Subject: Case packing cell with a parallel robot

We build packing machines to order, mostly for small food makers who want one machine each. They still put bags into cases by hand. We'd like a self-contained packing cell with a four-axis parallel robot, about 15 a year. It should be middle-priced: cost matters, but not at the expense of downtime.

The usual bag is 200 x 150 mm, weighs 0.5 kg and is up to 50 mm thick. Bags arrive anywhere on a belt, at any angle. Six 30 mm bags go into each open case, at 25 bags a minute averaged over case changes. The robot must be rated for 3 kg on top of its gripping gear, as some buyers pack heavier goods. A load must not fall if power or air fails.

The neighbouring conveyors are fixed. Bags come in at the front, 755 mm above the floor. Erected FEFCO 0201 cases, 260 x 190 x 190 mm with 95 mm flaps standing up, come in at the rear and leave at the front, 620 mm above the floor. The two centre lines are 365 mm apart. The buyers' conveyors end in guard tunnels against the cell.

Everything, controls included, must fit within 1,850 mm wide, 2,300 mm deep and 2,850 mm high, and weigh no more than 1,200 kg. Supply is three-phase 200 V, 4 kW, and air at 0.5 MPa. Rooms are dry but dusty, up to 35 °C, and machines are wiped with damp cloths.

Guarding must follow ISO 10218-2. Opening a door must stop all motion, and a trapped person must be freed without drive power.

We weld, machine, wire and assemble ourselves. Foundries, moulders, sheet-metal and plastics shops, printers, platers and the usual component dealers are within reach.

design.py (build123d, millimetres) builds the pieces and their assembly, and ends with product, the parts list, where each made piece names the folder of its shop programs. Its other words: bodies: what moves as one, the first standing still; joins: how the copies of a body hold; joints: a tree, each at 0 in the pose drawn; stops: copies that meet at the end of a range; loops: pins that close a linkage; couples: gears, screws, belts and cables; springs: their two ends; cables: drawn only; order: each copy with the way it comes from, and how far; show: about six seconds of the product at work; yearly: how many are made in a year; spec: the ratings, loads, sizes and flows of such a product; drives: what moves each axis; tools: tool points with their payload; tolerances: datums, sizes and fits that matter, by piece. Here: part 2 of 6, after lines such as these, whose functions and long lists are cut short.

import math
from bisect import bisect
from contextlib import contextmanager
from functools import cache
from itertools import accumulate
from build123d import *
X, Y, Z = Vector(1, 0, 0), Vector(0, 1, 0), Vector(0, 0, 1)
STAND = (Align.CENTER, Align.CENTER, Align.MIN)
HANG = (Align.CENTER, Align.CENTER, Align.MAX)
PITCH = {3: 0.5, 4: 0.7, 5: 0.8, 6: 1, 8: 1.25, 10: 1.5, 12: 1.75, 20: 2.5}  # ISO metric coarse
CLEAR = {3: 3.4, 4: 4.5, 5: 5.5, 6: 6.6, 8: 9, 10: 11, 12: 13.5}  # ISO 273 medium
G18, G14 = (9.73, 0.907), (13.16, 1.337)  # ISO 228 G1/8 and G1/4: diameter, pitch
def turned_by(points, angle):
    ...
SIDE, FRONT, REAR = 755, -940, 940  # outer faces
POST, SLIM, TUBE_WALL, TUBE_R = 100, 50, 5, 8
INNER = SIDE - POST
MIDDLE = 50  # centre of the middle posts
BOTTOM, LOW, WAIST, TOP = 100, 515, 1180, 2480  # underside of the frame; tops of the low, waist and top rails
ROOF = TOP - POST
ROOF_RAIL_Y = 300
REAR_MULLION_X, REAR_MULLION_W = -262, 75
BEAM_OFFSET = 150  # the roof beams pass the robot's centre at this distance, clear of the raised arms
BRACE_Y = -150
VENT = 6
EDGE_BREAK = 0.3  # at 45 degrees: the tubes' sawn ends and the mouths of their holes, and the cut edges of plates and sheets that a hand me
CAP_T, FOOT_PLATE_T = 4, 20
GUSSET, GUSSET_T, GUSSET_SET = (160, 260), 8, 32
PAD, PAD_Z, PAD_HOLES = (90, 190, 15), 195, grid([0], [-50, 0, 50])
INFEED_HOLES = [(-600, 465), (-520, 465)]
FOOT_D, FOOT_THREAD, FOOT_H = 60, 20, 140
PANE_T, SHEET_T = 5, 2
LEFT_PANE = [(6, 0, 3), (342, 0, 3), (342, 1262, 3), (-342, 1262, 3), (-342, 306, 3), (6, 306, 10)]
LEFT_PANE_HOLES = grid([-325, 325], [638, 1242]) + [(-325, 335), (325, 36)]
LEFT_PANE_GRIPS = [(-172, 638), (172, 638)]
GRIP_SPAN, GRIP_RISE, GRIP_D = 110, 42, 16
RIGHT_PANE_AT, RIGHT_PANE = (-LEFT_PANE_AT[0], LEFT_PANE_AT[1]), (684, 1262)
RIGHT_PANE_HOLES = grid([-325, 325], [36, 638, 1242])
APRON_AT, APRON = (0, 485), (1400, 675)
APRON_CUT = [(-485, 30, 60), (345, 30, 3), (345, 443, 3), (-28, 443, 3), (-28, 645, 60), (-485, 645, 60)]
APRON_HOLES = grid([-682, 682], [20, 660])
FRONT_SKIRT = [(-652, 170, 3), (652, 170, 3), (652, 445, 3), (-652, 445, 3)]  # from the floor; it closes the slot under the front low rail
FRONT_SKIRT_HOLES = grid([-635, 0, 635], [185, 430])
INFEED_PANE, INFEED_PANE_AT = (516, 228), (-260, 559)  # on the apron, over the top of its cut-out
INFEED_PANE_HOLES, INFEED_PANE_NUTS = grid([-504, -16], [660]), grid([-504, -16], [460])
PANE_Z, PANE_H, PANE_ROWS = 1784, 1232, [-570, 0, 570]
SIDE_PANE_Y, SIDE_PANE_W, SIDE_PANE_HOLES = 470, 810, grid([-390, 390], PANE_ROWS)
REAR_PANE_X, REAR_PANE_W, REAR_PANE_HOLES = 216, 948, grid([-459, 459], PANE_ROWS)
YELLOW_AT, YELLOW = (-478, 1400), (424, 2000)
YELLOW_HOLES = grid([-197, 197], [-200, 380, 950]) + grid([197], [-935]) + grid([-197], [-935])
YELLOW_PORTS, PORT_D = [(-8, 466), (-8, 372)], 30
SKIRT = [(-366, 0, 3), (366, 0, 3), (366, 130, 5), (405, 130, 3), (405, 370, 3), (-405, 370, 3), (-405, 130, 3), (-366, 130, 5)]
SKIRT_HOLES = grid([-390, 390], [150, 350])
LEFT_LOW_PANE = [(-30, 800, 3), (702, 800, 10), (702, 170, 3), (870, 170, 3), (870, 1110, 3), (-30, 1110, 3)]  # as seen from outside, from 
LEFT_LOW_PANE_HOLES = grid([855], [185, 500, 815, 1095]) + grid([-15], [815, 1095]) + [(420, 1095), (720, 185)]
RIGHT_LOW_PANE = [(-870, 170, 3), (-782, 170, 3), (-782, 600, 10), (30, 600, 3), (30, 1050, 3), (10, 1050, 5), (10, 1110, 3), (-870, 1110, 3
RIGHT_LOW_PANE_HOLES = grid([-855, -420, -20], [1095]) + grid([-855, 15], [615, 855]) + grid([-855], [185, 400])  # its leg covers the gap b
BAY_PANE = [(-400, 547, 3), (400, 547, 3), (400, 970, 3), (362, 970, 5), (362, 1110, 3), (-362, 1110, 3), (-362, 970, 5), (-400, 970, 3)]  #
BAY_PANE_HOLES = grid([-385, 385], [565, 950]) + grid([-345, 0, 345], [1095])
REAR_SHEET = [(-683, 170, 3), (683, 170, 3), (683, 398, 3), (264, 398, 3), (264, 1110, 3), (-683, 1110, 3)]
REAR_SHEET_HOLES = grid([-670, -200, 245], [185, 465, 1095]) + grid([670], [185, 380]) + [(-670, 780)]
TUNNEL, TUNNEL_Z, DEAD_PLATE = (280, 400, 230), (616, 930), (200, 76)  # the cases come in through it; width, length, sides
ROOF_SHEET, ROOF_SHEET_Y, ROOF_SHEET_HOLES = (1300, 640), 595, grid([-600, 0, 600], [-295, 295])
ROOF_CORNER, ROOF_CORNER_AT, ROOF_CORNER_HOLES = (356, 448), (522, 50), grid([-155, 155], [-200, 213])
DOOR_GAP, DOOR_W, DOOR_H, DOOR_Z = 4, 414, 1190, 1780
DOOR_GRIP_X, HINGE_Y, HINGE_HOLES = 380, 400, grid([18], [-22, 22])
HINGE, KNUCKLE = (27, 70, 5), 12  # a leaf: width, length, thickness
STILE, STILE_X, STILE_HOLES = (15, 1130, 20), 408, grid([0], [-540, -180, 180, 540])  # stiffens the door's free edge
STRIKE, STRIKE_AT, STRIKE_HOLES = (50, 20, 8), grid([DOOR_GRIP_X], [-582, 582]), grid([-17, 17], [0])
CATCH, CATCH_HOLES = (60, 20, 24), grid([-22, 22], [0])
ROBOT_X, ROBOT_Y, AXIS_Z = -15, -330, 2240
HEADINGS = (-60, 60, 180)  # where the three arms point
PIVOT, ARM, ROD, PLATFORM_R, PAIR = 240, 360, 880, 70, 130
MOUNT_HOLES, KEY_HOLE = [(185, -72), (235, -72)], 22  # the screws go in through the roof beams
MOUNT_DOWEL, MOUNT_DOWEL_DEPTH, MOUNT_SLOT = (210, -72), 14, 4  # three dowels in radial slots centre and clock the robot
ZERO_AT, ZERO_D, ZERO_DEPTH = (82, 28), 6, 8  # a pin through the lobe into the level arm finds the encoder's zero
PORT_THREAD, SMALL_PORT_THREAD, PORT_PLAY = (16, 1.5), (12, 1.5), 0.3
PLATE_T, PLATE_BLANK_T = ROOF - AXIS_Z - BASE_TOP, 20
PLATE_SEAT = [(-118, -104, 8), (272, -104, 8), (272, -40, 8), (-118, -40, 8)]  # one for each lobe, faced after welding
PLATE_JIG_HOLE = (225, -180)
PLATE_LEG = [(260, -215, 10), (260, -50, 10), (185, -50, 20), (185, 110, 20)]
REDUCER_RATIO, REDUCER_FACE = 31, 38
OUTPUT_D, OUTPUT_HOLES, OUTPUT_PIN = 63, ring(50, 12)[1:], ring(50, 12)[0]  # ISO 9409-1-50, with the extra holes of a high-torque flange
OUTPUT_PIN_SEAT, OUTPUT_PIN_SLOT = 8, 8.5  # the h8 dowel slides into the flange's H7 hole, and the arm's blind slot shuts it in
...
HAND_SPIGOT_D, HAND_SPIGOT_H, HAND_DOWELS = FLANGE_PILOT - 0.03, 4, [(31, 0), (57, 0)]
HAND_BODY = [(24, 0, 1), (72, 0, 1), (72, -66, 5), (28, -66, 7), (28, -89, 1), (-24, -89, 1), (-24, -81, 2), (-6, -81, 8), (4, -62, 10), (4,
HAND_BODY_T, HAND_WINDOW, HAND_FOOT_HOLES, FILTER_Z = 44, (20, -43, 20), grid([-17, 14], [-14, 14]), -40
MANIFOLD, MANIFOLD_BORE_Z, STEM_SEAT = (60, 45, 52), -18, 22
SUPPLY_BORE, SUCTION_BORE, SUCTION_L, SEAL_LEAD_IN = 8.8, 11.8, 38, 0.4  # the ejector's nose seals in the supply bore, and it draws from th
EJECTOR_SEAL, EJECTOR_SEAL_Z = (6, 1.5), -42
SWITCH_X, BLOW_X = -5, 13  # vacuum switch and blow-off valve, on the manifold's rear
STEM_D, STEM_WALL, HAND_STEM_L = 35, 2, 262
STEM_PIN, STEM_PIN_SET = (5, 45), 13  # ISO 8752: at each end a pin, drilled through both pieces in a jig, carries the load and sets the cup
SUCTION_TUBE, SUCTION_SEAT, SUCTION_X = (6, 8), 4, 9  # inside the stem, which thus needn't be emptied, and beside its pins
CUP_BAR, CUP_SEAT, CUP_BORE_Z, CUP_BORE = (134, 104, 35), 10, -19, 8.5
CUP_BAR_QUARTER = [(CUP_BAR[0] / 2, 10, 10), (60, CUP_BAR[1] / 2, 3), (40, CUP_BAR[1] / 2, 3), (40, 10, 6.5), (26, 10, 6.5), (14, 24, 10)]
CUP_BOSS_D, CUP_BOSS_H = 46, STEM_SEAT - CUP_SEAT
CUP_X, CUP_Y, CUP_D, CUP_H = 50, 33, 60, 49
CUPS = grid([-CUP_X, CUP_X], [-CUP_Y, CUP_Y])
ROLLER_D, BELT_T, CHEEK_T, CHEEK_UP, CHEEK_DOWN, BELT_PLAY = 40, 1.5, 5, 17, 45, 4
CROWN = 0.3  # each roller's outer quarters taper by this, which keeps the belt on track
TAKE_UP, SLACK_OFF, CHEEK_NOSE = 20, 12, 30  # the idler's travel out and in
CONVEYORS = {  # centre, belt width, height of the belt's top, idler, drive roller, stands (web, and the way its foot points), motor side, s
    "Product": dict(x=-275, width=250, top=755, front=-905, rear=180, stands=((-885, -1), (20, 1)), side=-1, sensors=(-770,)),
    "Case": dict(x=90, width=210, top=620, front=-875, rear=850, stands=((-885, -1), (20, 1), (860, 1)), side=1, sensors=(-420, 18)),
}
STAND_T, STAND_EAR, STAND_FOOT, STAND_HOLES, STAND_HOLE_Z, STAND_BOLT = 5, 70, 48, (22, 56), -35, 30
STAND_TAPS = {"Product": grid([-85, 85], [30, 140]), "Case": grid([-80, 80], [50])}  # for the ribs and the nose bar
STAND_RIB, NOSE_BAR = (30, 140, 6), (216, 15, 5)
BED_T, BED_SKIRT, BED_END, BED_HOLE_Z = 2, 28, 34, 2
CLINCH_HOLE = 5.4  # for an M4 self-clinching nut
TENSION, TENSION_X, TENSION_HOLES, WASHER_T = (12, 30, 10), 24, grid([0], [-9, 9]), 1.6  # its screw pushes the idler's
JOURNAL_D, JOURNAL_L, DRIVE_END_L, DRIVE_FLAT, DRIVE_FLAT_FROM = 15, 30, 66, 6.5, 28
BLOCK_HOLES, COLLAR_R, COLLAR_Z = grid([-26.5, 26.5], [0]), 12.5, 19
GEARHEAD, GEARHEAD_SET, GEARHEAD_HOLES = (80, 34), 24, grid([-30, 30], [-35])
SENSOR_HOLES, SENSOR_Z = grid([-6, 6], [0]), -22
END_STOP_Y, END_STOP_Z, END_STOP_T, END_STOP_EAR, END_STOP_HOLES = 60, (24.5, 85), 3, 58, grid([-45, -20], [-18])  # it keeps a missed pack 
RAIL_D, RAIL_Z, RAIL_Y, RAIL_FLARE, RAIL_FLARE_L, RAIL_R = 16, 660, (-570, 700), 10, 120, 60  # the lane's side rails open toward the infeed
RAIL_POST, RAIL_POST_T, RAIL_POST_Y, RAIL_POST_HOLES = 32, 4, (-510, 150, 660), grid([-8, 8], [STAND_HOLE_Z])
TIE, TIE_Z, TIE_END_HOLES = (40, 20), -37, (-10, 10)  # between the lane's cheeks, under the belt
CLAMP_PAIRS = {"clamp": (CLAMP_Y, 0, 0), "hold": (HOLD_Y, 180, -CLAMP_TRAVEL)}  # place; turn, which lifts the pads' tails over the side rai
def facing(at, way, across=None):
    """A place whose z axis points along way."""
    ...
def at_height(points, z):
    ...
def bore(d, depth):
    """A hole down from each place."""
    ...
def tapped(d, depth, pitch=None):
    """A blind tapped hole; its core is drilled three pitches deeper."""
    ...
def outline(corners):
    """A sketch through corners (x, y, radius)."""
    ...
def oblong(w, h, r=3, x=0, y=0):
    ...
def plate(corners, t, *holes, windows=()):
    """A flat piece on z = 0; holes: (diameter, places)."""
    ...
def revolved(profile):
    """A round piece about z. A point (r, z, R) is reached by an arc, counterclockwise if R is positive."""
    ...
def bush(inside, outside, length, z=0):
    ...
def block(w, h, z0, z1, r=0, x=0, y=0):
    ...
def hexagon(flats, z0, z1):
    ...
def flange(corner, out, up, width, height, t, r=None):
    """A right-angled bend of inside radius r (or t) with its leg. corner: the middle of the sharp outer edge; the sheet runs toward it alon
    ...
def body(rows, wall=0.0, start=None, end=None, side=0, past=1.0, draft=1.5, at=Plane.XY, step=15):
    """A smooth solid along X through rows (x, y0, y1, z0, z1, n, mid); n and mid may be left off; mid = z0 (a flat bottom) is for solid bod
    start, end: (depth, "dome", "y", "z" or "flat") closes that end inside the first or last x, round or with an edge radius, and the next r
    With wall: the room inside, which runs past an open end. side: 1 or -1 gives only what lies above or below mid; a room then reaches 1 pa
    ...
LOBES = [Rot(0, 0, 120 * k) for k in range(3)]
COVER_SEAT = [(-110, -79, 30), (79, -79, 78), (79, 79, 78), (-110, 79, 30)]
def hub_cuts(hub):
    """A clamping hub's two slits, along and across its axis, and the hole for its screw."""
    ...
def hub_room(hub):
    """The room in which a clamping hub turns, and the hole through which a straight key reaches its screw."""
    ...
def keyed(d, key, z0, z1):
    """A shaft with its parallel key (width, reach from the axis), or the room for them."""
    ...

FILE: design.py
def make_servo_rotor():
    with BuildPart() as part:
        add(keyed(SERVO_SHAFT - SHAFT_PLAY, (6 - SHAFT_PLAY, 12), -35, -6))
        add(revolved([(0, -6), (10, -6), (10, 14), (22, 14), (22, 92), (7.5, 92), (7.5, sum(SERVO_L[:2])), (4, sum(SERVO_L[:2])), (4, sum(SERVO_L) - 10), (0, sum(SERVO_L) - 10)]))
    return part.part


def make_servo_brake():
    return bush(15.4, SERVO - 4, SERVO_L[1], SERVO_L[0])


def make_servo_encoder():
    z0, z1 = sum(SERVO_L[:2]), sum(SERVO_L)
    with BuildPart() as part:
        add(revolved([(8, z0), (34, z0), (33, z1 - 3), (30, z1), (0, z1), (0, z1 - 8), (8, z1 - 8)]))
        add(block(24, 20, z0 + 4, z1 - 6, 2, x=-42))  # signal socket
    return part.part


@cache
def cover_body(wall=0):
    """The motor cover along x, its round side toward +z; with wall, the room inside."""
    with BuildPart() as part:
        add(body(COVER_ROWS, wall, end=COVER_END))
        for x in BULGE_X:
            r = BULGE_D / 2 - wall
            with Locations(facing((x, 0, 0), -Z)):
                add(revolved([(0, 70), (r + 2, 70), (r, BULGE_TOP - 16), (r - 16 + wall, BULGE_TOP - wall, 16 - wall), (0, BULGE_TOP - wall)]))
        r, top = INLET_D / 2 - wall, INLET_TOP - INLET_WALL * bool(wall)
        with Locations(facing((INLET_X, 0, 0), -Z)):
            add(revolved([(0, 80), (r + 1.5, 80), (r, top), (0, top)]))
        for s in (-1, 1):  # draft on the closed end
            split(bisect_by=Plane((COVER_L - wall - 1, 0, 0), z_dir=(1, 0, s * math.tan(math.radians(COVER_DRAFT)))), keep=Keep.BOTTOM)
    return part.part


def cover_mouth(x0, x1):
    with BuildPart() as part:
        with BuildSketch(Plane((x0, 0, 0), x_dir=Z, z_dir=X)):
            add(outline(COVER_MOUTH))
        extrude(amount=x1 - x0)
    return part.part


def cover_room():
    (x0, x1), tip, root = RIB_X, SERVO / 2 + HEAT_PAD_GAP, COVER_ROWS[0][2]
    with BuildPart() as part:
        add(cover_body(COVER_WALL))
        split(bisect_by=Plane.YZ.offset(COVER_RIM))
        add(cover_mouth(-1, COVER_RIM + 4))
        with BuildSketch(*[Plane.XY.offset(z) for z in RIB_Z]):
            Polygon((x0 - RIB_RAMP, root), (x0, tip), (x1, tip), (x1 + RIB_RAMP, root), align=None)
            mirror(about=Plane.XZ)
        extrude(amount=RIB_T / 2, both=True, mode=Mode.SUBTRACT)
    return part.part


def cover_lugs():
    """As cast, on the parting line."""
    root = COVER_ROWS[0][2] - COVER_WALL
    with BuildPart() as part:
        with BuildSketch():
            for s in (-1, 1):
                add(outline(oblong(LUG_T + 2 * LUG_STOCK, LUG_REACH - root, 0, LUG_T / 2, s * (LUG_REACH + root) / 2)))
        extrude(amount=LUG_W / 2, both=True, taper=COVER_DRAFT)
    return part.part


def make_motor_cover():
    with BuildPart() as part:
        add(cover_lugs())
        split(bisect_by=Plane.YZ)
        with Locations(*[facing((LUG_T, s * LUG_CUTTER_Y, 0), -X) for s in (-1, 1)]):
            bore(*LUG_CUTTER)
        add(cover_body())
        add(cover_room(), mode=Mode.SUBTRACT)
        with Locations(facing((INLET_X, 0, -INLET_TOP), -Z)):
            bore(INLET_THREAD[0] + 0.5, INLET_WALL)
        with Locations(facing(Vector(DRAIN_AT) + Y, Y)):
            bore(DRAIN_D, 2 * COVER_WALL)
        with Locations(*[facing((0, -y, x), -X) for x, y in COVER_HOLES]):
            tapped(5, 12.5)
        with Locations(*[facing((0, -y, x), -X) for x, y in LUG_HOLES]):
            bore(CLEAR[5], LUG_T)
    return part.part


def make_drain_plug():
    r, (head, high) = DRAIN_D / 2, DRAIN_HEAD
    return revolved([(0, -8), (r - 0.5, -8), (r + 0.2, -7), (r + 0.2, 0), (head / 2, 0), (head / 2, high - 3), (head / 2 - 3, high, 3), (0, high)])


def make_heat_pad():
    return block(*HEAT_PAD[:2], 0, HEAT_PAD[2])


def make_cover_gasket():
    with BuildPart() as part:
        with BuildSketch():
            add(outline([(x - math.copysign(3, x), y - math.copysign(3, y), r - 3) for x, y, r in COVER_SEAT]))
            RectangleRounded(LUG_W, 2 * LUG_REACH, 3)
            add(outline([(-97, -55, 27), (57, -55, 54), (57, 55, 54), (-97, 55, 27)]), mode=Mode.SUBTRACT)
            with Locations(*COVER_HOLES, *LUG_HOLES):
                Circle(CLEAR[5] / 2, mode=Mode.SUBTRACT)
        extrude(amount=GASKET_T)
    return part.part


def make_buffer_pin():
    return make_dowel(BUFFER_PIN, BUFFER_SEAT + BUFFER_L)


def make_arm_buffer():
    return bush(BUFFER_PIN - 0.5, BUFFER_D, BUFFER_L)


# ================================================================ robot: arms, rods, platform
@cache
def arm_skin(side):
    """One side of the arched arm, along x, y up."""
    return body(ARM_ROWS, side=side, step=8, **ARM_ENDS)


def arm_room(boss, corners):
    """A room's outline, round the bosses of the screws."""
    with BuildSketch() as room:
        add(outline(corners))
        with Locations(*ARM_SCREWS):
            Circle(boss, mode=Mode.SUBTRACT)
        offset(amount=-ARM_ROOM_R)
        offset(amount=ARM_ROOM_R)
    return room.sketch


def arm_half(side):
    with BuildPart() as part:
        add(arm_skin(side))
        split(bisect_by=Plane((0, 0, side * ARM_HUB_HALF), z_dir=Z * side), keep=Keep.BOTTOM)
        split(bisect_by=Plane.YZ.offset(ARM_END), keep=Keep.BOTTOM)
        for depth, *room in ARM_ROOMS:
            extrude(arm_room(*room), depth, dir=Z * side, mode=Mode.SUBTRACT)
        with Locations(*[facing((x, y, 0), -Z * side) for x, y in ARM_DOWELS]):
            bore(5, 8)
        with Locations(facing((ARM, 0, side * STUD_SEAT), Z * side)):
            Cylinder(SPOT_D / 2, 5, align=STAND, mode=Mode.SUBTRACT)
            tapped(8, STUD_THREAD_L + 2)
    return part.part


def make_inner_arm_half():
    with BuildPart() as part:
        add(arm_half(1))
        with Locations((0, 0, ARM_HUB_HALF)):
            bore(OUTPUT_D, ARM_HUB_HALF - REDUCER_FACE)
            with Locations(*OUTPUT_HOLES):
                bore(CLEAR[6], ARM_HUB_HALF)
            with Locations(*ARM_SCREWS):
                bore(CLEAR[5], ARM_HUB_HALF)
                bore(9.5, ARM_HUB_HALF - ARM_SCREW_Z)
            with Locations(ZERO_AT):
                bore(ZERO_D, ZERO_DEPTH)
        with BuildSketch(Plane.XY.offset(REDUCER_FACE)):  # the pilot centres the arm, and the dowel clocks it in a blind slot
            with Locations(OUTPUT_PIN):
                SlotCenterToCenter(DOWEL_SLOT, 6)
        extrude(amount=-OUTPUT_PIN_SLOT, mode=Mode.SUBTRACT)
    return part.part


def make_outer_arm_half():
    with BuildPart() as part:
        add(arm_half(-1))
        with Locations(facing((0, 0, -ARM_HUB_HALF), -Z)):
            bore(ARM_MOUTH, ARM_HUB_HALF)
        with BuildSketch():  # the second dowel sits in a slot
            with Locations(ARM_DOWELS[1]):
                SlotCenterToCenter(DOWEL_SLOT, 5)
        extrude(amount=-8, mode=Mode.SUBTRACT)
        with Locations(facing((*ARM_PORT_AT, -STUD_SEAT), -Z)):
            Cylinder(SPOT_D / 2, 5, align=STAND, mode=Mode.SUBTRACT)
            bore(ARM_PORT_D, STUD_SEAT)
        with Locations(*ARM_SCREWS):
            tapped(5, ARM_SCREW_DEPTH)
    return part.part


def make_hub_cap():
    with BuildPart() as part:
        add(revolved(HUB_CAP))
        add(bush(CAP_GROOVE_D, ARM_MOUTH, CAP_GROOVE_W, CAP_GROOVE_Z - CAP_GROOVE_W / 2), mode=Mode.SUBTRACT)
    return part.part


def o_ring(inside, cord):
    with BuildPart() as part:
        Torus((inside + cord) / 2, cord / 2)
    return part.part


def make_cap_seal():
    return o_ring(*CAP_SEAL)


def make_arm_plug():
    return revolved([(0, -6), (ARM_PORT_D / 2 - 0.5, -6), (ARM_PORT_D / 2 + 0.2, -5), (ARM_PORT_D / 2 + 0.2, 0), (0, 0)])


def make_cable_bush():
    return bush(ARM_PORT_D - 5, ARM_PORT_D + 0.4, 6, -6)


def make_ball_stud():
    with BuildPart() as part:
        add(revolved(BALL_STUD))
        fillet([e for e in part.edges().filter_by(GeomType.CIRCLE) if math.isclose(e.radius, BALL_STUD[4][0])], RELIEF_BLEND)
        with Locations(*[(s * (STUD_AF / 2 + 5), 0, -STUD_L) for s in (-1, 1)]):  # spanner flats
            Box(10, BALL_D, 12, align=STAND, mode=Mode.SUBTRACT)
    return part.part


def make_rod_socket():
    """Along z from the eye to the spigot; the ball comes from -y."""
    with BuildPart() as part:
        add(revolved(SOCKET))
        with Locations(*[(0, s * (EYE_HALF + 10), 0) for s in (-1, 1)]):
            Box(4 * EYE_R, 20, 2 * EYE_R + 1, mode=Mode.SUBTRACT)
        with Locations(facing((0, -ROD_OFFSET, 0), Y)):
            add(revolved([(0, -EYE_HALF), (SEAT_R, -EYE_HALF), (SEAT_R, 0), (EYE_HOLE / 2, math.sqrt(SEAT_R**2 - EYE_HOLE**2 / 4), SEAT_R), (EYE_HOLE / 2, EYE_R), (0, EYE_R)]), mode=Mode.SUBTRACT)
        with Locations(facing((0, -ROD_D / 2, ANCHOR_Z), -Y)):
            tapped(ANCHOR_THREAD[0], ANCHOR_THREAD[1] + 2)
    return part.part


def make_socket_liner():
    return revolved(LINER)


def make_rod_tube():
    return bush(ROD_D - 2 * ROD_WALL, ROD_D, ROD - 2 * STEM_L)


def make_spring_anchor():
    with BuildPart() as part:
        add(hexagon(10, 0, 3))
        Cylinder(ANCHOR_THREAD[0] / 2, ANCHOR_THREAD[1], align=HANG)
        add(block(3, 9, 3, ANCHOR_L, 1))
        with Locations(facing((0, 0, ANCHOR_EYE), X)):
            Cylinder(2, 6, mode=Mode.SUBTRACT)
    return part.part


def make_rod_spring():
    return bush(SPRING_D - 2 * SPRING_WIRE, SPRING_D, SPRING_L)


def make_cable_clip():
    with BuildPart() as part:
        with BuildSketch():
            Circle(ROD_D / 2 + 1.5)
            with Locations((CLIP_REACH, 0)):
                SlotOverall(21, 10, rotation=90)
                SlotOverall(18, 7, rotation=90, mode=Mode.SUBTRACT)
            with Locations((ROD_D / 2 + 1.5, 0)):
                Rectangle(3, 6)
            Circle(ROD_D / 2, mode=Mode.SUBTRACT)
            with Locations((-ROD_D / 2, 0)):
                Rectangle(10, 12, mode=Mode.SUBTRACT)
        extrude(amount=8)
    return part.part


def star_outline():
    near, far = PLATFORM_R - STAR_BAR / 2, PLATFORM_R + STAR_BAR / 2
    half = STAR_SPOKE / 2
    leg = [(STAR_HUB_R * math.cos(math.radians(40)) + 4, -STAR_HUB_R * math.sin(math.radians(40)), 8), (46, -half, 7), (near, -half, 7), (near, -STUD_SEAT, 1), (far, -STUD_SEAT, 1)]
    leg += [(x, -y, r) for x, y, r in leg[::-1]]
    return [p for k in range(3) for p in turned_by(leg, 120 * k)]


WRIST_ZERO = turned_by([(WRIST_ZERO_R, 0)], 240)[0]
PLATFORM_KEY_WAY = facing((star_outline()[19][0], SHAFT_COLLAR_SCREW[1], KEY_WAY_Z), -X)  # in the flat between two spokes
HOUSING_KEY_WAY = Rot(0, 0, -math.degrees(math.asin(4 * SHAFT_COLLAR_SCREW[1] / (STAR_BORE + WRIST_PILOT)))) * facing((-STAR_BORE / 2, 0, KEY_WAY_Z), -X)


def make_platform():
    with BuildPart() as part:
        with BuildSketch(Plane.XY.offset(-STAR_T / 2)):
            add(outline(star_outline()))
        extrude(amount=STAR_T)
        with Locations((0, 0, STAR_T / 2)):
            bore(STAR_BORE, STAR_T)
            with Locations(*WRIST_HOLES):
                bore(CLEAR[4], STAR_T)
            with Locations(*CAN_HOLES):
                tapped(4, 9)
            with Locations(WRIST_ZERO):
                bore(5, STAR_T)
        with Locations(PLATFORM_KEY_WAY):
            bore(6, 12)
            bore(5, 30)
        with Locations(*[lobe * facing((PLATFORM_R, s * STUD_SEAT, 0), Y * s) for lobe in LOBES for s in (-1, 1)]):
            tapped(8, STUD_THREAD_L + 2)
    return part.part


def make_wrist_housing():
    with BuildPart() as part:
        add(revolved(HOUSING))
        with Locations(*at_height(WRIST_HOLES, -STAR_T / 2)):
            tapped(4, 11)
        with Locations(*[facing((x, y, HOUSING_LOW), -Z) for x, y in RETAINER_HOLES]):
            tapped(3, 8)
        with Locations(HOUSING_KEY_WAY):
            bore(KEY_WAY_D, 5)
    return part.part


def make_wrist_spindle():
    with BuildPart() as part:
        add(revolved(SPINDLE))
        add(keyed(SPINDLE_BORE, SPINDLE_KEY, FLANGE_Z, SPINDLE_TOP), mode=Mode.SUBTRACT)
        add(block(FLANGE_D, SPINDLE_KEY[0], THREAD_TOP, SPINDLE_TOP), mode=Mode.SUBTRACT)
        with Locations(*[facing((x, y, FLANGE_Z), -Z) for x, y in FLANGE_HOLES + [FLANGE_PIN]]):
            bore(5, FLANGE_T)
    return part.part


def make_shaft_collar():
    with BuildPart() as part:
        add(bush(*SHAFT_COLLAR, -SHAFT_COLLAR[2] / 2))
        with Locations((0, SHAFT_COLLAR[1] / 2, 0)):
            Box(1.5, SHAFT_COLLAR[1], SHAFT_COLLAR[2], mode=Mode.SUBTRACT)
        with Locations(facing((*SHAFT_COLLAR_SCREW, 0), -X)):
            Cylinder(3.8, SHAFT_COLLAR[1], align=STAND, mode=Mode.SUBTRACT)
            bore(CLEAR[4], -SHAFT_COLLAR_SCREW[0])
            bore(4, SHAFT_COLLAR[1])
    return part.part


def make_inner_spacer():
    return bush(*INNER_SPACER)


def make_outer_spacer():
    return bush(*OUTER_SPACER)


def make_bearing_retainer():
    with BuildPart() as part:
        add(bush(*RETAINER))
        with Locations(*at_height(RETAINER_HOLES, RETAINER[2])):
            bore(CLEAR[3], RETAINER[2])
    return part.part


def make_spindle_bearing_inner_ring():
    return bush(BEARING_7004[0], 28, BEARING_7004[2])


def make_spindle_bearing_outer_ring():
    return bush(28.1, BEARING_7004[1], BEARING_7004[2])


def make_spindle_locknut():
    with BuildPart() as part:
        add(revolved([(SPINDLE_THREAD[0] / 2, 0), (13, 0), (16, 1.5), (16, 6), (SPINDLE_THREAD[0] / 2, 6)]))
        with PolarLocations(16, 4):
            Box(4, 4, 6, align=STAND, mode=Mode.SUBTRACT)
    return part.part


def make_wrist_reducer_housing():
    with BuildPart() as part:
        add(revolved([(6.05, -4), (WRIST_PILOT / 2 - 0.5, -4), (WRIST_PILOT / 2 - 0.005, -3.5), (WRIST_PILOT / 2 - 0.005, 0), (33, 0), (33, 5), (22, 5), (22, WRIST_GEAR_L - 10), (8.05, WRIST_GEAR_L - 10),
                      (8.05, 26.1), (17.05, 26.1), (17.05, 5.9), (6.05, 5.9)]))
        with BuildSketch(Plane.XY.offset(WRIST_GEAR_L - 10)):
            RectangleRounded(WRIST_SERVO, WRIST_SERVO, 4, rotation=45)
        extrude(amount=10)
        with Locations((0, 0, WRIST_GEAR_L)):
            bore(30, 3)
            bore(16.1, 12)
            with Locations(*WRIST_SERVO_HOLES):
                bore(4, 9)
        add(hub_room(WRIST_INPUT_HUB), mode=Mode.SUBTRACT)
        with Locations(*at_height(WRIST_HOLES, 5)):
            bore(CLEAR[4], 5)
    return part.part


def make_wrist_reducer_output():
    shaft = SPINDLE_BORE - 0.01
    with BuildPart() as part:
        add(keyed(shaft, (SPINDLE_KEY[0] - 0.03, SPINDLE_KEY[1] - 0.2), -28, -8))
        add(revolved([(0, -8), (shaft / 2, -8), (shaft / 2, -5), (6, -5), (6, 6), (17, 6), (17, 26), (3.5, 26), (3.5, 13.9), (0, 13.9)]))
    return part.part


def make_wrist_reducer_input():
    r, low, top = WRIST_INPUT_HUB["d"] / 2, WRIST_INPUT_HUB["low"], WRIST_INPUT_HUB["top"]
    with BuildPart() as part:
        add(revolved([(0, 14), (3, 14), (3, 26.2), (8, 26.2), (8, low), (r, low), (r, top), (WRIST_SERVO_SHAFT / 2 + 0.5, top), (WRIST_SERVO_SHAFT / 2 - 1, top - 1.5), (0, top - 1.5)]))
        add(keyed(WRIST_SERVO_SHAFT, (3, 5.4), WRIST_GEAR_L - 26, WRIST_GEAR_L), mode=Mode.SUBTRACT)
        add(hub_cuts(WRIST_INPUT_HUB), mode=Mode.SUBTRACT)
    return part.part


def make_wrist_servo_stator():
    with BuildPart() as part:
        with BuildSketch():
            RectangleRounded(WRIST_SERVO, WRIST_SERVO, 4, rotation=45)
        extrude(amount=WRIST_SERVO_L - 20)
        with Locations(*at_height([(1.15 * x, y) for x, y in WRIST_SERVO_HOLES], WRIST_SERVO_L)):  # flutes for the flange screws
            bore(16, WRIST_SERVO_L - 5)
        Cylinder(14.98, 2.5, align=HANG)
        add(revolved([(0, -3), (4.05, -3), (4.05, 7.9), (10.3, 7.9), (10.3, 50.1), (3.05, 50.1), (3.05, WRIST_SERVO_L), (0, WRIST_SERVO_L)]), mode=Mode.SUBTRACT)
        with Locations(*at_height(WRIST_SERVO_HOLES, 5)):
            bore(CLEAR[4], 5)
    return part.part


def make_wrist_servo_rotor():
    with BuildPart() as part:
        add(keyed(WRIST_SERVO_SHAFT - SHAFT_PLAY, (3 - SHAFT_PLAY, 5.2), -25, -3.5))
        add(revolved([(0, -3.5), (4, -3.5), (4, 8), (10, 8), (10, 50), (3, 50), (3, WRIST_SERVO_L - 8), (0, WRIST_SERVO_L - 8)]))
    return part.part


def make_wrist_servo_encoder():
    z0 = WRIST_SERVO_L - 20
    return revolved([(4, z0), (17.5, z0), (17.5, WRIST_SERVO_L - 2), (15.5, WRIST_SERVO_L), (0, WRIST_SERVO_L), (0, WRIST_SERVO_L - 6), (4, WRIST_SERVO_L - 6)])


CAN_PORT = Rot(0, 0, CAN_PORT_TURN) * facing((CAN_D / 2 + 5, 0, CAN_PORT_Z), X, Z)


def make_wrist_can():
    r = CAN_D / 2
    with BuildPart() as part:
        add(revolved([(0, 0), (r, 0), (r - 1.5, CAN_H - 8), (r - 9.5, CAN_H, 8), (0, CAN_H)]))
        with BuildSketch():  # ears
            with PolarLocations(r + 3, 3):
                SlotOverall(26, 12)
        extrude(amount=CAN_EAR_T)
        with Locations(CAN_PORT):
            add(block(CAN_SOCKET + 2, CAN_SOCKET + 2, -14, 0, 4))
        add(revolved([(0, 0), (r - CAN_WALL, 0), (r - 1.5 - CAN_WALL, CAN_H - 8), (r - 9.5, CAN_H - CAN_WALL, 8 - CAN_WALL), (0, CAN_H - CAN_WALL)]), mode=Mode.SUBTRACT)
        with Locations(CAN_PORT):
            bore(PORT_THREAD[0] + PORT_PLAY, 12)
            with Locations(*CAN_SOCKET_HOLES):
                bore(CAN_INSERT[0], CAN_INSERT[1] + 1)
        with Locations(*at_height(CAN_HOLES, CAN_EAR_T)):
            bore(CAN_SLEEVE[1] - 0.08, CAN_EAR_T)
    return part.part


def make_can_insert():
    return bush(3, *CAN_INSERT, -CAN_INSERT[1])


def make_can_sleeve():
    return bush(*CAN_SLEEVE)


# ================================================================ hand
def make_hand_plate():
    t = HAND_PLATE[2]
    with BuildPart() as part:
        add(plate(oblong(*HAND_PLATE[:2], 8, HAND_PLATE_X), t, (CLEAR[5], FLANGE_HOLES), (6, HAND_PLATE_HOLES), (5, [HAND_DOWELS[0], (-WRIST_ZERO_R, 0)])))
        add(bush(0, HAND_SPIGOT_D, HAND_SPIGOT_H, t))
        with BuildSketch():  # the dowels that only clock sit in slots
            for x, y in (FLANGE_PIN, HAND_DOWELS[1]):
                with Locations((x, y)):
                    SlotCenterToCenter(DOWEL_SLOT, 5, rotation=math.degrees(math.atan2(y, x)))
        extrude(amount=t, mode=Mode.SUBTRACT)
    return part.part

def make_hand_body():
    """The cranked block between plate and manifold, drawn on its side: y is up."""
    with BuildPart() as part:
        with BuildSketch(Plane.XY.offset(-HAND_BODY_T / 2)):
            add(outline(HAND_BODY))
            with Locations(HAND_WINDOW[:2]):
                Circle(HAND_WINDOW[2] / 2, mode=Mode.SUBTRACT)
        extrude(amount=HAND_BODY_T)
        with Locations(*[facing((x, HAND_BODY[4][1], z), -Y) for x, z in HAND_PLATE_HOLES]):
            bore(CLEAR[6], -HAND_BODY[4][1])
            bore(11, -HAND_BODY[4][1] - HAND_GRIP)
        with Locations(*[facing((x, 0, z), Y) for x, z in HAND_DOWELS]):
            bore(5, 8)
        with Locations(*[facing((x, HAND_BODY[6][1], z), Y) for x, z in HAND_FOOT_HOLES]):
            bore(CLEAR[5], 8)
        with Locations(*[facing((x, 0, z), Y) for x, z in HAND_FOOT_HOLES[2:]]):
            bore(9.5, -HAND_BODY[6][1])
        with Locations(facing((HAND_BODY[1][0], FILTER_Z, 0), X)):
            tapped(6, 7)
    return part.part


def make_vacuum_manifold():
    w, d, h = MANIFOLD
    with BuildPart() as part:
        Box(*MANIFOLD, align=HANG)
        with Locations(*HAND_FOOT_HOLES):
            tapped(5, 10)
        with Locations(facing((0, 0, -h), -Z)):
            bore(STEM_D + 0.1, STEM_SEAT)
        with Locations(facing((SUCTION_X, 0, -h), -Z)):
            bore(SUCTION_TUBE[1] + 0.1, STEM_SEAT + SUCTION_SEAT)
            bore(SUCTION_TUBE[0], h + MANIFOLD_BORE_Z)
        with Locations(facing((0, d / 2, STEM_SEAT - h - STEM_PIN_SET), Y)):
            bore(STEM_PIN[0], d)
        with Locations(facing((w / 2, 0, MANIFOLD_BORE_Z), X)):
            bore(G14[0], 12)
            bore(SUCTION_BORE, SUCTION_L)
            with Locations((0, 0, -SUCTION_L)):
                Cone(SUPPLY_BORE / 2, SUPPLY_BORE / 2 + SEAL_LEAD_IN, SEAL_LEAD_IN * math.sqrt(3), align=HANG, mode=Mode.SUBTRACT)
        with Locations(facing((-w / 2, 0, MANIFOLD_BORE_Z), -X)):
            bore(G18[0], 9)
            bore(SUPPLY_BORE, w / 2)
        with Locations(*[facing((x, d / 2, MANIFOLD_BORE_Z), Y) for x in (SWITCH_X, BLOW_X)]):
            bore(5, 8)
            bore(4.2, d / 2)
    return part.part


STEM_PIN_Z = (STEM_PIN_SET, HAND_STEM_L - STEM_PIN_SET)


def make_hand_stem():
    with BuildPart() as part:
        add(bush(STEM_D - 2 * STEM_WALL, STEM_D, HAND_STEM_L))
        with Locations(*[facing((0, STEM_D / 2, z), Y) for z in STEM_PIN_Z]):
            bore(STEM_PIN[0], STEM_D)
    return part.part


def make_stem_pin():
    r, length = STEM_PIN[0] / 2, STEM_PIN[1]
    with BuildPart() as part:
        add(revolved([(r - 1, 0), (r - 0.5, 0), (r, -1), (r, 1 - length), (r - 0.5, -length), (r - 1, -length)]))
        add(block(0.6, r, -length, 0, y=-r / 2), mode=Mode.SUBTRACT)
    return part.part


def make_suction_tube():
    return bush(*SUCTION_TUBE, HAND_STEM_L + 2 * SUCTION_SEAT)


CUP_PASSAGES = ([(facing((s * CUP_BAR[0] / 2, 0, CUP_BORE_Z), X * s), CUP_BAR[0] / 2) for s in (-1, 1)]
                + [(facing((s * CUP_X, CUP_BAR[1] / 2, CUP_BORE_Z), Y), CUP_BAR[1] / 2 + CUP_Y) for s in (-1, 1)])  # mouth, depth; each is plugged


def cup_bar_outline():
    half = CUP_BAR_QUARTER + [(-x, y, r) for x, y, r in CUP_BAR_QUARTER[::-1]]
    return half + turned_by(half, 180)


def make_cup_bar():
    h = CUP_BAR[2]
    with BuildPart() as part:
        extrude(outline(cup_bar_outline()), -h)
        Cylinder(CUP_BOSS_D / 2, CUP_BOSS_H, align=STAND)
        with Locations((0, 0, CUP_BOSS_H)):
            bore(STEM_D + 0.1, STEM_SEAT)
        with Locations((SUCTION_X, 0)):
            bore(SUCTION_TUBE[1] + 0.1, -CUP_BORE_Z)
        with Locations(facing((0, CUP_BOSS_D / 2, STEM_PIN_SET - CUP_SEAT), Y)):
            bore(STEM_PIN[0], CUP_BOSS_D)
        for mouth, depth in CUP_PASSAGES:
            with Locations(mouth):
                bore(CUP_BORE, depth)
                bore(10, 12)
        with Locations(*[facing((x, y, -h), -Z) for x, y in CUPS]):
            bore(G14[0], 11)
            bore(11.8, h + CUP_BORE_Z + 2)
    return part.part


def make_cup_fitting():
    with BuildPart() as part:
        add(hexagon(17, -6, 0))
        Cylinder(G14[0] / 2, 9.5, align=STAND)
        Cylinder(5.5, 14, align=HANG)
        Cylinder(3, 40, mode=Mode.SUBTRACT)
    return part.part


def make_suction_cup():
    r = CUP_D / 2
    return revolved([(5.5, -6), (11, -6), (11, -14), (r - 2.5, -24), (17, -35), (r, -CUP_H), (r - 2.5, -CUP_H), (13.5, -35), (r - 7, -24), (8.5, -16), (5.5, -14)])


def make_vacuum_ejector():
    """Nozzle at the nose, suction ports behind its seal, exhaust through the silencer."""
    nose, z = SUPPLY_BORE / 2 - 0.05, EJECTOR_SEAL_Z
    with BuildPart() as part:
        add(revolved([(1, z - 3), (nose - 0.5, z - 3), (nose, z - 2.5), (nose, z - 1), (3.2, z - 1), (3.2, z + 1), (nose, z + 1), (nose, -11), (G14[0] / 2, -11), (G14[0] / 2, 0),
                      (10.5, 0), (10.5, 44), (9.5, 45), (9.5, 114), (8, 117), (4, 117), (4, 0), (2, -34), (1, -34)]))
        with Locations(facing((0, 0, -MANIFOLD[0] / 2), X)):
            Cylinder(1.75, SUPPLY_BORE, mode=Mode.SUBTRACT)
    return part.part


def make_ejector_seal():
    return o_ring(*EJECTOR_SEAL)


def make_vacuum_switch():
    with BuildPart() as part:
        add(hexagon(10, 0, 5))
        add(revolved([(0, -5), (2.5, -5), (2.5, 5), (6.5, 5), (6.5, 28), (0, 28)]))
        Cylinder(1, 10, mode=Mode.SUBTRACT)
    return part.part


def make_hand_valve():
    with BuildPart() as part:
        add(revolved([(0, -8), (G18[0] / 2, -8), (G18[0] / 2, 0), (9, 0), (9, 52), (0, 52)]))
        add(block(24, 22, 36, 56, 3))
        Cylinder(2.5, 80, mode=Mode.SUBTRACT)
        with Locations(facing((0, 0, 46), X)):
            add(revolved([(0, 11), (7, 11), (7, 16), (17, 16), (19, 19), (19, 50), (12, 56), (12, 70), (0, 70)]))  # coil and plug
        with Locations(facing((-12, 0, 46), -X), facing((0, -11, 46), -Y)):  # the supply passes on to the blow-off valve
            Cylinder(5, 8, align=STAND)
    return part.part


def make_blow_off_valve():
    with BuildPart() as part:
        add(hexagon(10, 0, 5))
        add(revolved([(0, -5), (2.5, -5), (2.5, 5), (7.5, 5), (7.5, 36), (4.5, 36), (4.5, 44), (0, 44)]))
        Cylinder(1.25, 10, mode=Mode.SUBTRACT)
    return part.part


def make_hand_filter():
    with BuildPart() as part:
        add(revolved([(0, -6), (3, -6), (3, 0), (26, 0), (26, 17), (22, 21), (0, 21)]))
        with Locations(facing((0, 26, 9), Y), facing((0, -26, 9), -Y)):
            Cylinder(5, 14)
    return part.part


# ================================================================ frame
def along_beam(heading, u):
    (x, y), = turned_by([(u, -BEAM_OFFSET)], heading)
    return Vector(ROBOT_X + x, ROBOT_Y + y, TOP - POST / 2)


def beam_to(heading, axis, value):
    """Where a roof beam's centre line meets the plane axis = value."""
    a, b = along_beam(heading, 0), along_beam(heading, 1)
    return a + (b - a) * ((value - a.dot(axis)) / (b - a).dot(axis))


def post(x, y):
    return POST, POST, [(Vector(x, y, BOTTOM), Vector(x, y, TOP - CAP_T), X)], (0, 0)


def cross_rail(deep, high, top, *ys):
    return deep, high, [(Vector(-INNER, y, top - high / 2), Vector(INNER, y, top - high / 2), Y) for y in ys], (0, 0)


def side_rail(y0, y1, top):
    x, z = SIDE - POST / 2, top - POST / 2
    return POST, POST, [(Vector(x, y0, z), Vector(x, y1, z), X), (Vector(-x, y1, z), Vector(-x, y0, z), -X)], (0, 0)


def mullion(x, y, wide):
    return wide, SLIM, [(Vector(x, y, WAIST), Vector(x, y, ROOF), X)], (0, 0)


def roof_beam(heading, axis, value, mitre):
    start = along_beam(heading, -(2 * (BEAM_OFFSET - POST / 2) + BEAM_OFFSET) / math.sqrt(3))  # on the inner face of the next beam
    return POST, POST, [(start, beam_to(heading, axis, value), Vector(*turned_by([(0, 1)], heading)[0]))], (30, mitre)


POST_Y = {"Front": FRONT + POST / 2, "Middle": MIDDLE, "Rear": REAR - POST / 2}
BAYS = {"Front": (FRONT + POST, MIDDLE - POST / 2), "Rear": (MIDDLE + POST / 2, REAR - POST)}
BRACE_START = beam_to(HEADINGS[1], Y, BRACE_Y) + X * (POST / math.sqrt(3))
MEMBERS = {  # width, height, the copies (start, end, the way of the width), mitres at start and end
    **{f"{row} {hand} post": post(s * (SIDE - POST / 2), y) for row, y in POST_Y.items() for hand, s in (("left", -1), ("right", 1))},
    "Front top rail": cross_rail(SLIM, POST, TOP, FRONT + SLIM / 2),
    "Front waist rail": cross_rail(SLIM, SLIM, WAIST, FRONT + SLIM / 2),
    "Front low rail": cross_rail(SLIM, POST, LOW, FRONT + SLIM / 2),
    "Front bottom rail": cross_rail(POST, POST, BOTTOM + POST, POST_Y["Front"]),
    "Middle low rail": cross_rail(POST, POST, LOW, MIDDLE),
    "Rear top rail": cross_rail(POST, POST, TOP, POST_Y["Rear"]),
    "Rear waist rail": cross_rail(SLIM, POST, WAIST, REAR - SLIM / 2),
    "Rear low rail": cross_rail(POST, POST, LOW, POST_Y["Rear"]),
    "Rear bottom rail": cross_rail(POST, POST, BOTTOM + POST, POST_Y["Rear"]),
    "Roof rail": cross_rail(POST, POST, TOP, ROOF_RAIL_Y),
    **{f"{bay} side {level} rail": side_rail(*ends, top) for bay, ends in BAYS.items() for level, top in (("top", TOP), ("waist", WAIST), ("bottom", BOTTOM + POST))},
    "Front mullion": mullion(0, FRONT + SLIM / 2, POST),
    "Rear mullion": mullion(REAR_MULLION_X, REAR - SLIM / 2, REAR_MULLION_W),
    "Front roof beam": roof_beam(HEADINGS[0], Y, FRONT + SLIM, 30),
    "Rear roof beam": roof_beam(HEADINGS[1], Y, ROOF_RAIL_Y - POST / 2, -30),
    "Left roof beam": roof_beam(HEADINGS[2], X, -INNER, 0),
    "Roof brace": (POST, POST, [(BRACE_START, Vector(INNER, BRACE_Y, BRACE_START.Z), Y)], (30, 0)),
}
FRAME_TAPS = [(Vector(x, FRONT, z), -Y, 8) for x, z in INFEED_HOLES]  # point, the way the face looks, thread; what is screwed to the frame adds its own


def member_places(name):
    return [facing(a, b - a, across) for a, b, across in MEMBERS[name][2]]


def member_length(name):
    a, b, _ = MEMBERS[name][2][0]
    return (b - a).length


def member_holes(name):
    """The holes in a frame tube's walls, in its own coordinates: point, the way the face looks, diameter, tapped."""
    w, h = MEMBERS[name][:2]
    found = {}
    for place in member_places(name):
        plane = Plane(place)
        for at, way, d in FRAME_TAPS:
            p = plane.to_local_coords(at)
            n = plane.to_local_coords(at + way) - p
            if 0 < p.Z < member_length(name) and abs(p.dot(n) - (w * abs(n.X) + h * abs(n.Y)) / 2) < 0.01 and abs(p.X) < w / 2 + 0.01 and abs(p.Y) < h / 2 + 0.01:
                found[tuple(round(v, 1) + 0 for v in p)] = (p, n, d, d in PITCH)
    return list(found.values()) or [(Vector(0, -h / 2, member_length(name) / 2), -Y, VENT, False)]


def make_member(name):
    w, h, _, mitres = MEMBERS[name]
    length = member_length(name)
    with BuildPart() as part:
        with BuildSketch(Plane.XY.offset(-w)):
            RectangleRounded(w, h, TUBE_R)
            RectangleRounded(w - 2 * TUBE_WALL, h - 2 * TUBE_WALL, TUBE_R - TUBE_WALL, mode=Mode.SUBTRACT)
        extrude(amount=length + 2 * w)
        for z, mitre, keep in zip((0, length), mitres, (Keep.TOP, Keep.BOTTOM)):
            split(bisect_by=Plane((0, 0, z), x_dir=Y, z_dir=(-math.tan(math.radians(mitre)), 0, 1)), keep=keep)
        for end in [face for face in part.faces() if face.inner_wires()]:  # each side is dressed with a file at the saw
            for edge in end.outer_wire().edges().filter_by(GeomType.LINE):
                out = (Vector(edge.center().X, edge.center().Y).normalized() + end.normal_at()).normalized()
                split(bisect_by=Plane(edge.center(), z_dir=out).offset(-EDGE_BREAK / math.sqrt(2)), keep=Keep.BOTTOM)
        for at, way, d, _ in member_holes(name):
            with Locations(facing(at, way)):
                bore(d, TUBE_WALL + 1)
                Cone(d / 2, d / 2 + EDGE_BREAK, EDGE_BREAK, align=HANG, mode=Mode.SUBTRACT)
    return part.part


def make_post_cap():
    return plate(oblong(POST, POST, TUBE_R), CAP_T)


def make_foot_plate():
    return plate(oblong(POST, POST, TUBE_R), FOOT_PLATE_T, (FOOT_THREAD, [(0, 0)]))


def make_gusset():
    w, h = GUSSET
    return plate([(12, 0, 0), (0, -12, 0), (0, -h, 0), (10, -h, 0), (w, -10, 0), (w, 0, 0)], GUSSET_T)


def make_post_pad():
    return plate(oblong(*PAD[:2], 3), PAD[2], (12, PAD_HOLES))


def on_each_leg(points):
    return [p for k in range(3) for p in turned_by(points, 120 * k)]


def robot_plate_blank(*holes):
    return Pos(0, 0, PLATE_T - PLATE_BLANK_T) * plate(on_each_leg(PLATE_LEG), PLATE_BLANK_T, *holes)


def make_robot_plate():
    with BuildPart() as part:
        add(robot_plate_blank((CLEAR[12], on_each_leg(MOUNT_HOLES)), (CLEAR[6], on_each_leg([PLATE_JIG_HOLE]))))
        with BuildSketch():
            add([lobe * outline(PLATE_SEAT) for lobe in LOBES])
        extrude(amount=PLATE_T - PLATE_BLANK_T, mode=Mode.SUBTRACT)
        with BuildSketch():
            with PolarLocations(math.hypot(*MOUNT_DOWEL), 3, math.degrees(math.atan2(*MOUNT_DOWEL[::-1]))):
                SlotCenterToCenter(MOUNT_SLOT, 10.04)
        extrude(amount=PLATE_T, mode=Mode.SUBTRACT)
    return part.part


def make_levelling_foot():
    with BuildPart() as part:
        r = FOOT_THREAD / 2
        add(revolved([(0, 0), (FOOT_D / 2, 0), (FOOT_D / 2, 8), (FOOT_D / 2 - 10, 18), (r, 22), (r, FOOT_H - 1.5), (r - 1.5, FOOT_H), (0, FOOT_H)]))
        add(hexagon(24, 21, 36))
    return part.part


# ================================================================ guards
def grip_holes(*grips):
    return [(x, y + s * GRIP_SPAN / 2) for x, y in grips for s in (-1, 1)]


def make_left_pane():
    return plate(LEFT_PANE, PANE_T, (CLEAR[6], LEFT_PANE_HOLES + grip_holes(*LEFT_PANE_GRIPS)))


def make_right_pane():
    return plate(oblong(*RIGHT_PANE, y=RIGHT_PANE[1] / 2), PANE_T, (CLEAR[6], RIGHT_PANE_HOLES))


def make_infeed_pane():
    return plate(oblong(*INFEED_PANE, 5, *INFEED_PANE_AT), PANE_T, (CLEAR[6], INFEED_PANE_HOLES), (CLEAR[5], INFEED_PANE_NUTS))


def make_left_low_pane():
    return plate(LEFT_LOW_PANE, PANE_T, (CLEAR[6], LEFT_LOW_PANE_HOLES))


def make_right_low_pane():
    return plate(RIGHT_LOW_PANE, PANE_T, (CLEAR[6], RIGHT_LOW_PANE_HOLES))


def make_bay_pane():
    return plate(BAY_PANE, PANE_T, (CLEAR[6], BAY_PANE_HOLES))


def make_side_pane():
    return plate(oblong(SIDE_PANE_W, PANE_H), PANE_T, (CLEAR[6], SIDE_PANE_HOLES))


def make_rear_pane():
    return plate(oblong(REAR_PANE_W, PANE_H), PANE_T, (CLEAR[6], REAR_PANE_HOLES))


def make_door():
    """x counts from the hinge line."""
    hinges = [(x, y + s * HINGE_Y) for x, y in HINGE_HOLES for s in (-1, 1)]
    return plate(oblong(DOOR_W, DOOR_H, 3, DOOR_GAP + DOOR_W / 2), PANE_T, (CLEAR[5], hinges), (CLEAR[6], grip_holes((DOOR_GRIP_X, 0)) + [(STILE_X, y) for _, y in STILE_HOLES]),
                 (CLEAR[4], [(x + a, y + b) for x, y in STRIKE_AT for a, b in STRIKE_HOLES]))


def make_door_stile():
    return plate(oblong(*STILE[:2], 0), STILE[2], (5, STILE_HOLES))


def make_front_apron():
    return plate(oblong(*APRON, 3, 0, APRON[1] / 2), SHEET_T, (CLEAR[6], APRON_HOLES + INFEED_PANE_HOLES), (CLINCH_HOLE, INFEED_PANE_NUTS), windows=[APRON_CUT])


def make_front_skirt():
    return plate(FRONT_SKIRT, SHEET_T, (CLEAR[6], FRONT_SKIRT_HOLES))


def make_yellow_panel():
    return plate(oblong(*YELLOW), SHEET_T, (CLEAR[6], YELLOW_HOLES), (PORT_D, YELLOW_PORTS))


def make_side_skirt():
    return plate(SKIRT, SHEET_T, (CLEAR[6], SKIRT_HOLES))


def make_roof_sheet():
    return plate(oblong(*ROOF_SHEET), SHEET_T, (CLEAR[6], ROOF_SHEET_HOLES))


def make_roof_corner_sheet():
    return plate(oblong(*ROOF_CORNER), SHEET_T, (CLEAR[6], ROOF_CORNER_HOLES))


def make_rear_sheet():
    low, high = TUNNEL_Z
    return plate(REAR_SHEET, SHEET_T, (CLEAR[6], REAR_SHEET_HOLES), windows=[oblong(TUNNEL[0], high - low, SHEET_T, -CONVEYORS["Case"]["x"], (low + high) / 2)])


def make_case_tunnel():
    """Its roof lies on z = 0."""
    (w, length, side), t = TUNNEL, SHEET_T
    with BuildPart() as part:
        add(block(w - 2 * t, length, 0, t))
        for s in (-1, 1):
            add(flange((s * (w / 2 + t), 0, t), X * s, -Z, length, side, t))
    return part.part


def make_dead_plate():
    return plate(oblong(*DEAD_PLATE, 1), SHEET_T)


def make_bow_handle():
    with BuildPart() as part:
        with BuildLine(Plane.YZ) as bow:
            FilletPolyline((-GRIP_SPAN / 2, 0), (-GRIP_SPAN / 2, GRIP_RISE - GRIP_D / 2), (GRIP_SPAN / 2, GRIP_RISE - GRIP_D / 2), (GRIP_SPAN / 2, 0), radius=24)
        with BuildSketch():
            with Locations((0, -GRIP_SPAN / 2)):
                Circle(GRIP_D / 2)
        sweep(path=bow.line)
        with Locations(*[facing((x, y, 0), -Z) for x, y in grip_holes((0, 0))]):
            bore(6, 10)
    return part.part


def hinge_leaf(side, knuckles):
    w, length, t = HINGE
    with BuildPart() as part:
        add(block(w - KNUCKLE / 2 - 0.5, length, 0, t, 2, x=side * (w + KNUCKLE / 2 + 0.5) / 2))
        for y, wide in knuckles:
            with Locations(facing((0, y, KNUCKLE / 2), Y)):
                Cylinder(KNUCKLE / 2, wide)
            add(block(KNUCKLE / 2 + 3, wide, 0, t, x=side * (KNUCKLE / 2 + 3) / 2, y=y))
        with Locations(*[(side * x, y, t) for x, y in HINGE_HOLES]):
            CounterSinkHole(CLEAR[5] / 2, 5.6, t, 90)
    return part.part


def make_hinge_fixed_leaf():
    with BuildPart() as part:
        add(hinge_leaf(-1, [(-25, 20), (25, 20)]))
        with Locations(facing((0, 0, KNUCKLE / 2), Y)):
            Cylinder(3, HINGE[1])
    return part.part


def make_hinge_moving_leaf():
    with BuildPart() as part:
        add(hinge_leaf(1, [(0, 29.7)]))
        with Locations(facing((0, 0, KNUCKLE / 2), Y)):
            Cylinder(3.04, HINGE[1], mode=Mode.SUBTRACT)
    return part.part


def make_door_catch():
    with BuildPart() as part:
        add(block(*CATCH[:2], 0, CATCH[2], 2))
        with Locations(*at_height(CATCH_HOLES, CATCH[2])):
            bore(CLEAR[4], CATCH[2])
            bore(8, CATCH[2] - 7)
    return part.part


def make_door_strike():
    return plate(oblong(*STRIKE[:2], 2), STRIKE[2], (4, STRIKE_HOLES))


# ================================================================ conveyors
def axis_height(name):
    return CONVEYORS[name]["top"] - BELT_T - ROLLER_D / 2


def span(name):
    return CONVEYORS[name]["rear"] - CONVEYORS[name]["front"]


def inside_width(name):
    return CONVEYORS[name]["width"] + 2 * BELT_PLAY


def bed_holes(name):
    count = round(span(name) / 500) + 1
    return [90 + k * (span(name) - 180) / (count - 1) for k in range(count)]


def stand_holes(name):
    c = CONVEYORS[name]
    return [(web - way * d - c["front"], STAND_HOLE_Z) for web, way in c["stands"] for d in STAND_HOLES]


def tie_holes(name):
    return [(tie - CONVEYORS[name]["front"] + y, TIE_Z) for tie, *_ in CLAMP_PAIRS.values() for y in TIE_END_HOLES] * (name == "Case")


def cheek_holes(name):
    """Threads in a conveyor's side plate, by their size; x counts from the idler, y from the rollers' axes."""
    c = CONVEYORS[name]
    fives = [(span(name) + x, y) for x, y in BLOCK_HOLES + GEARHEAD_HOLES]
    fives += [(post - c["front"] + x, y) for post in RAIL_POST_Y for x, y in RAIL_POST_HOLES] * (name == "Case")
    fives += [(END_STOP_Y - c["front"] + x, y) for x, y in END_STOP_HOLES] * (name == "Product")
    return {5: fives, 4: [(TENSION_X + x, y) for x, y in TENSION_HOLES], 3: [(sensor - c["front"] + x, SENSOR_Z + y) for sensor in c["sensors"] for x, y in SENSOR_HOLES]}


def make_cheek(name):
    corners = [(-CHEEK_NOSE, -CHEEK_DOWN, 5), (span(name) + 42, -CHEEK_DOWN, 5), (span(name) + 42, CHEEK_UP, 5), (-CHEEK_NOSE, CHEEK_UP, 12)]
    return plate(corners, CHEEK_T, (CLEAR[5], stand_holes(name) + tie_holes(name)), (CLEAR[4], [(x, BED_HOLE_Z) for x in bed_holes(name)]), (JOURNAL_D + 3, [(span(name), 0)]), *cheek_holes(name).items(),
                 windows=[oblong(TAKE_UP + SLACK_OFF + CLEAR[6], CLEAR[6], 3, (SLACK_OFF - TAKE_UP) / 2)])  # the slot tightens the belt


def make_bed(name):
    """The top lies on z = 0; y counts from the idler."""
    w, length = inside_width(name), span(name) - 2 * BED_END
    with BuildPart() as part:
        add(block(w - 4 * BED_T, length, -BED_T, 0, y=span(name) / 2))
        for s in (-1, 1):
            add(flange((s * w / 2, span(name) / 2, 0), X * s, -Z, length, BED_SKIRT, BED_T))
            with Locations(*[facing((s * w / 2, y, BED_HOLE_Z - ROLLER_D / 2), X * s) for y in bed_holes(name)]):
                bore(CLINCH_HOLE, BED_T)
    return part.part


def make_clinch_nut():
    return revolved([(2, -0.9), (CLINCH_HOLE / 2, -0.9), (CLINCH_HOLE / 2, 0), (3.95, 0), (3.95, 2), (2, 2)])


def make_tension_block():
    with BuildPart() as part:
        Box(*TENSION, align=STAND)
        with Locations(*at_height(TENSION_HOLES, TENSION[2])):
            bore(CLEAR[4], TENSION[2])
        with Locations(facing((TENSION[0] / 2, 0, TENSION[2] / 2), X)):
            bore(5, TENSION[0])
    return part.part


def make_axle_washer():
    return bush(6.4, 12, WASHER_T)


def stand_bolts(name):
    return [(s * (inside_width(name) / 2 - 35), STAND_BOLT) for s in (-1, 1)]


def make_stand(name):
    """The web's outer face lies on y = 0, the foot points to +y on z = 0, and the ears point to -y."""
    w, t, axis = inside_width(name), STAND_T, axis_height(name) - LOW
    high = axis - ROLLER_D / 2 - 5
    with BuildPart() as part:
        add(block(w - 4 * t, t, 2 * t, high, y=-t / 2))
        add(flange((0, -t, 0), -Z, Y, w - 4 * t - 8, STAND_FOOT + t, t))
        with Locations(*at_height(stand_bolts(name), t)):
            bore(CLEAR[5], t)
        with Locations(*[facing((x, 0, z), Y) for x, z in STAND_TAPS[name]]):
            bore(5, t)
        for s in (-1, 1):
            add(flange((s * w / 2, 0, (high + 2 * t + 4) / 2), X * s, -Y, high - 2 * t - 4, STAND_EAR, t))
            with Locations(*[facing((s * w / 2, -d, axis + STAND_HOLE_Z), X * s) for d in STAND_HOLES]):
                bore(5, t)
            if name == "Case":  # clears the gear motor's screw
                (x, z), c = GEARHEAD_HOLES[0], CONVEYORS[name]
                with Locations(facing((s * w / 2, c["rear"] + x - c["stands"][-1][0], axis + z), X * s)):
                    bore(8, t)
    return part.part


def make_stand_rib():
    holes = [(0, z) for _, z in STAND_TAPS["Product"][:2]]
    return plate(oblong(*STAND_RIB[:2], 3, y=(holes[0][1] + holes[1][1]) / 2), STAND_RIB[2], (CLEAR[6], holes))


def make_nose_bar():
    return plate(oblong(*NOSE_BAR[:2], 2, y=STAND_TAPS["Case"][0][1]), NOSE_BAR[2], (CLEAR[5], STAND_TAPS["Case"]))


def make_rail_post():
    top = RAIL_Z + RAIL_D / 2 - axis_height("Case")
    return plate(oblong(RAIL_POST, top + CHEEK_DOWN, 4, y=(top - CHEEK_DOWN) / 2), RAIL_POST_T, (CLEAR[5], RAIL_POST_HOLES))


def make_side_rail():
    """Along y, flared toward +x."""
    knee = Vector(0, RAIL_Y[1])
    with BuildPart() as part:
        with BuildLine() as path:
            FilletPolyline((0, RAIL_Y[0]), knee, knee + (Y * RAIL_FLARE_L).rotate(Axis.Z, -RAIL_FLARE), radius=RAIL_R)
        with BuildSketch(Plane.XZ.offset(-RAIL_Y[0])):
            Circle(RAIL_D / 2)
        sweep(path=path.line)
    return part.part


def drive_roller_profile(name):
    r, j, half, out = ROLLER_D / 2, JOURNAL_D / 2, inside_width(name) / 2 - 1, inside_width(name) / 2
    return [(0, -out - JOURNAL_L), (j - 0.8, -out - JOURNAL_L), (j, -out - JOURNAL_L + 0.8), (j, -half), (r - 1, -half), (r - CROWN, -half + 1), (r, -half / 2),
            (r, half / 2), (r - CROWN, half - 1), (r - 1, half), (j, half), (j, out + DRIVE_END_L - 0.8), (j - 0.8, out + DRIVE_END_L), (0, out + DRIVE_END_L)]


def make_drive_roller(name):
    with BuildPart() as part:
        add(revolved(drive_roller_profile(name)))
        add(block(5, JOURNAL_D, inside_width(name) / 2 + DRIVE_FLAT_FROM, inside_width(name) / 2 + DRIVE_END_L, x=DRIVE_FLAT + 2.5), mode=Mode.SUBTRACT)
    return part.part


def idler_profile(name):
    half, seat, wide = inside_width(name) / 2 - 2, (BEARING_6002[1] - 0.01) / 2, BEARING_6002[2]
    end = [(14, half - wide), (seat, half - wide), (seat, half - 0.5), (seat + 0.5, half), (ROLLER_D / 2 - 1, half), (ROLLER_D / 2 - CROWN, half - 1), (ROLLER_D / 2, half / 2)]
    return [(r, -z) for r, z in end] + end[::-1]


def make_idler(name):
    return revolved(idler_profile(name))
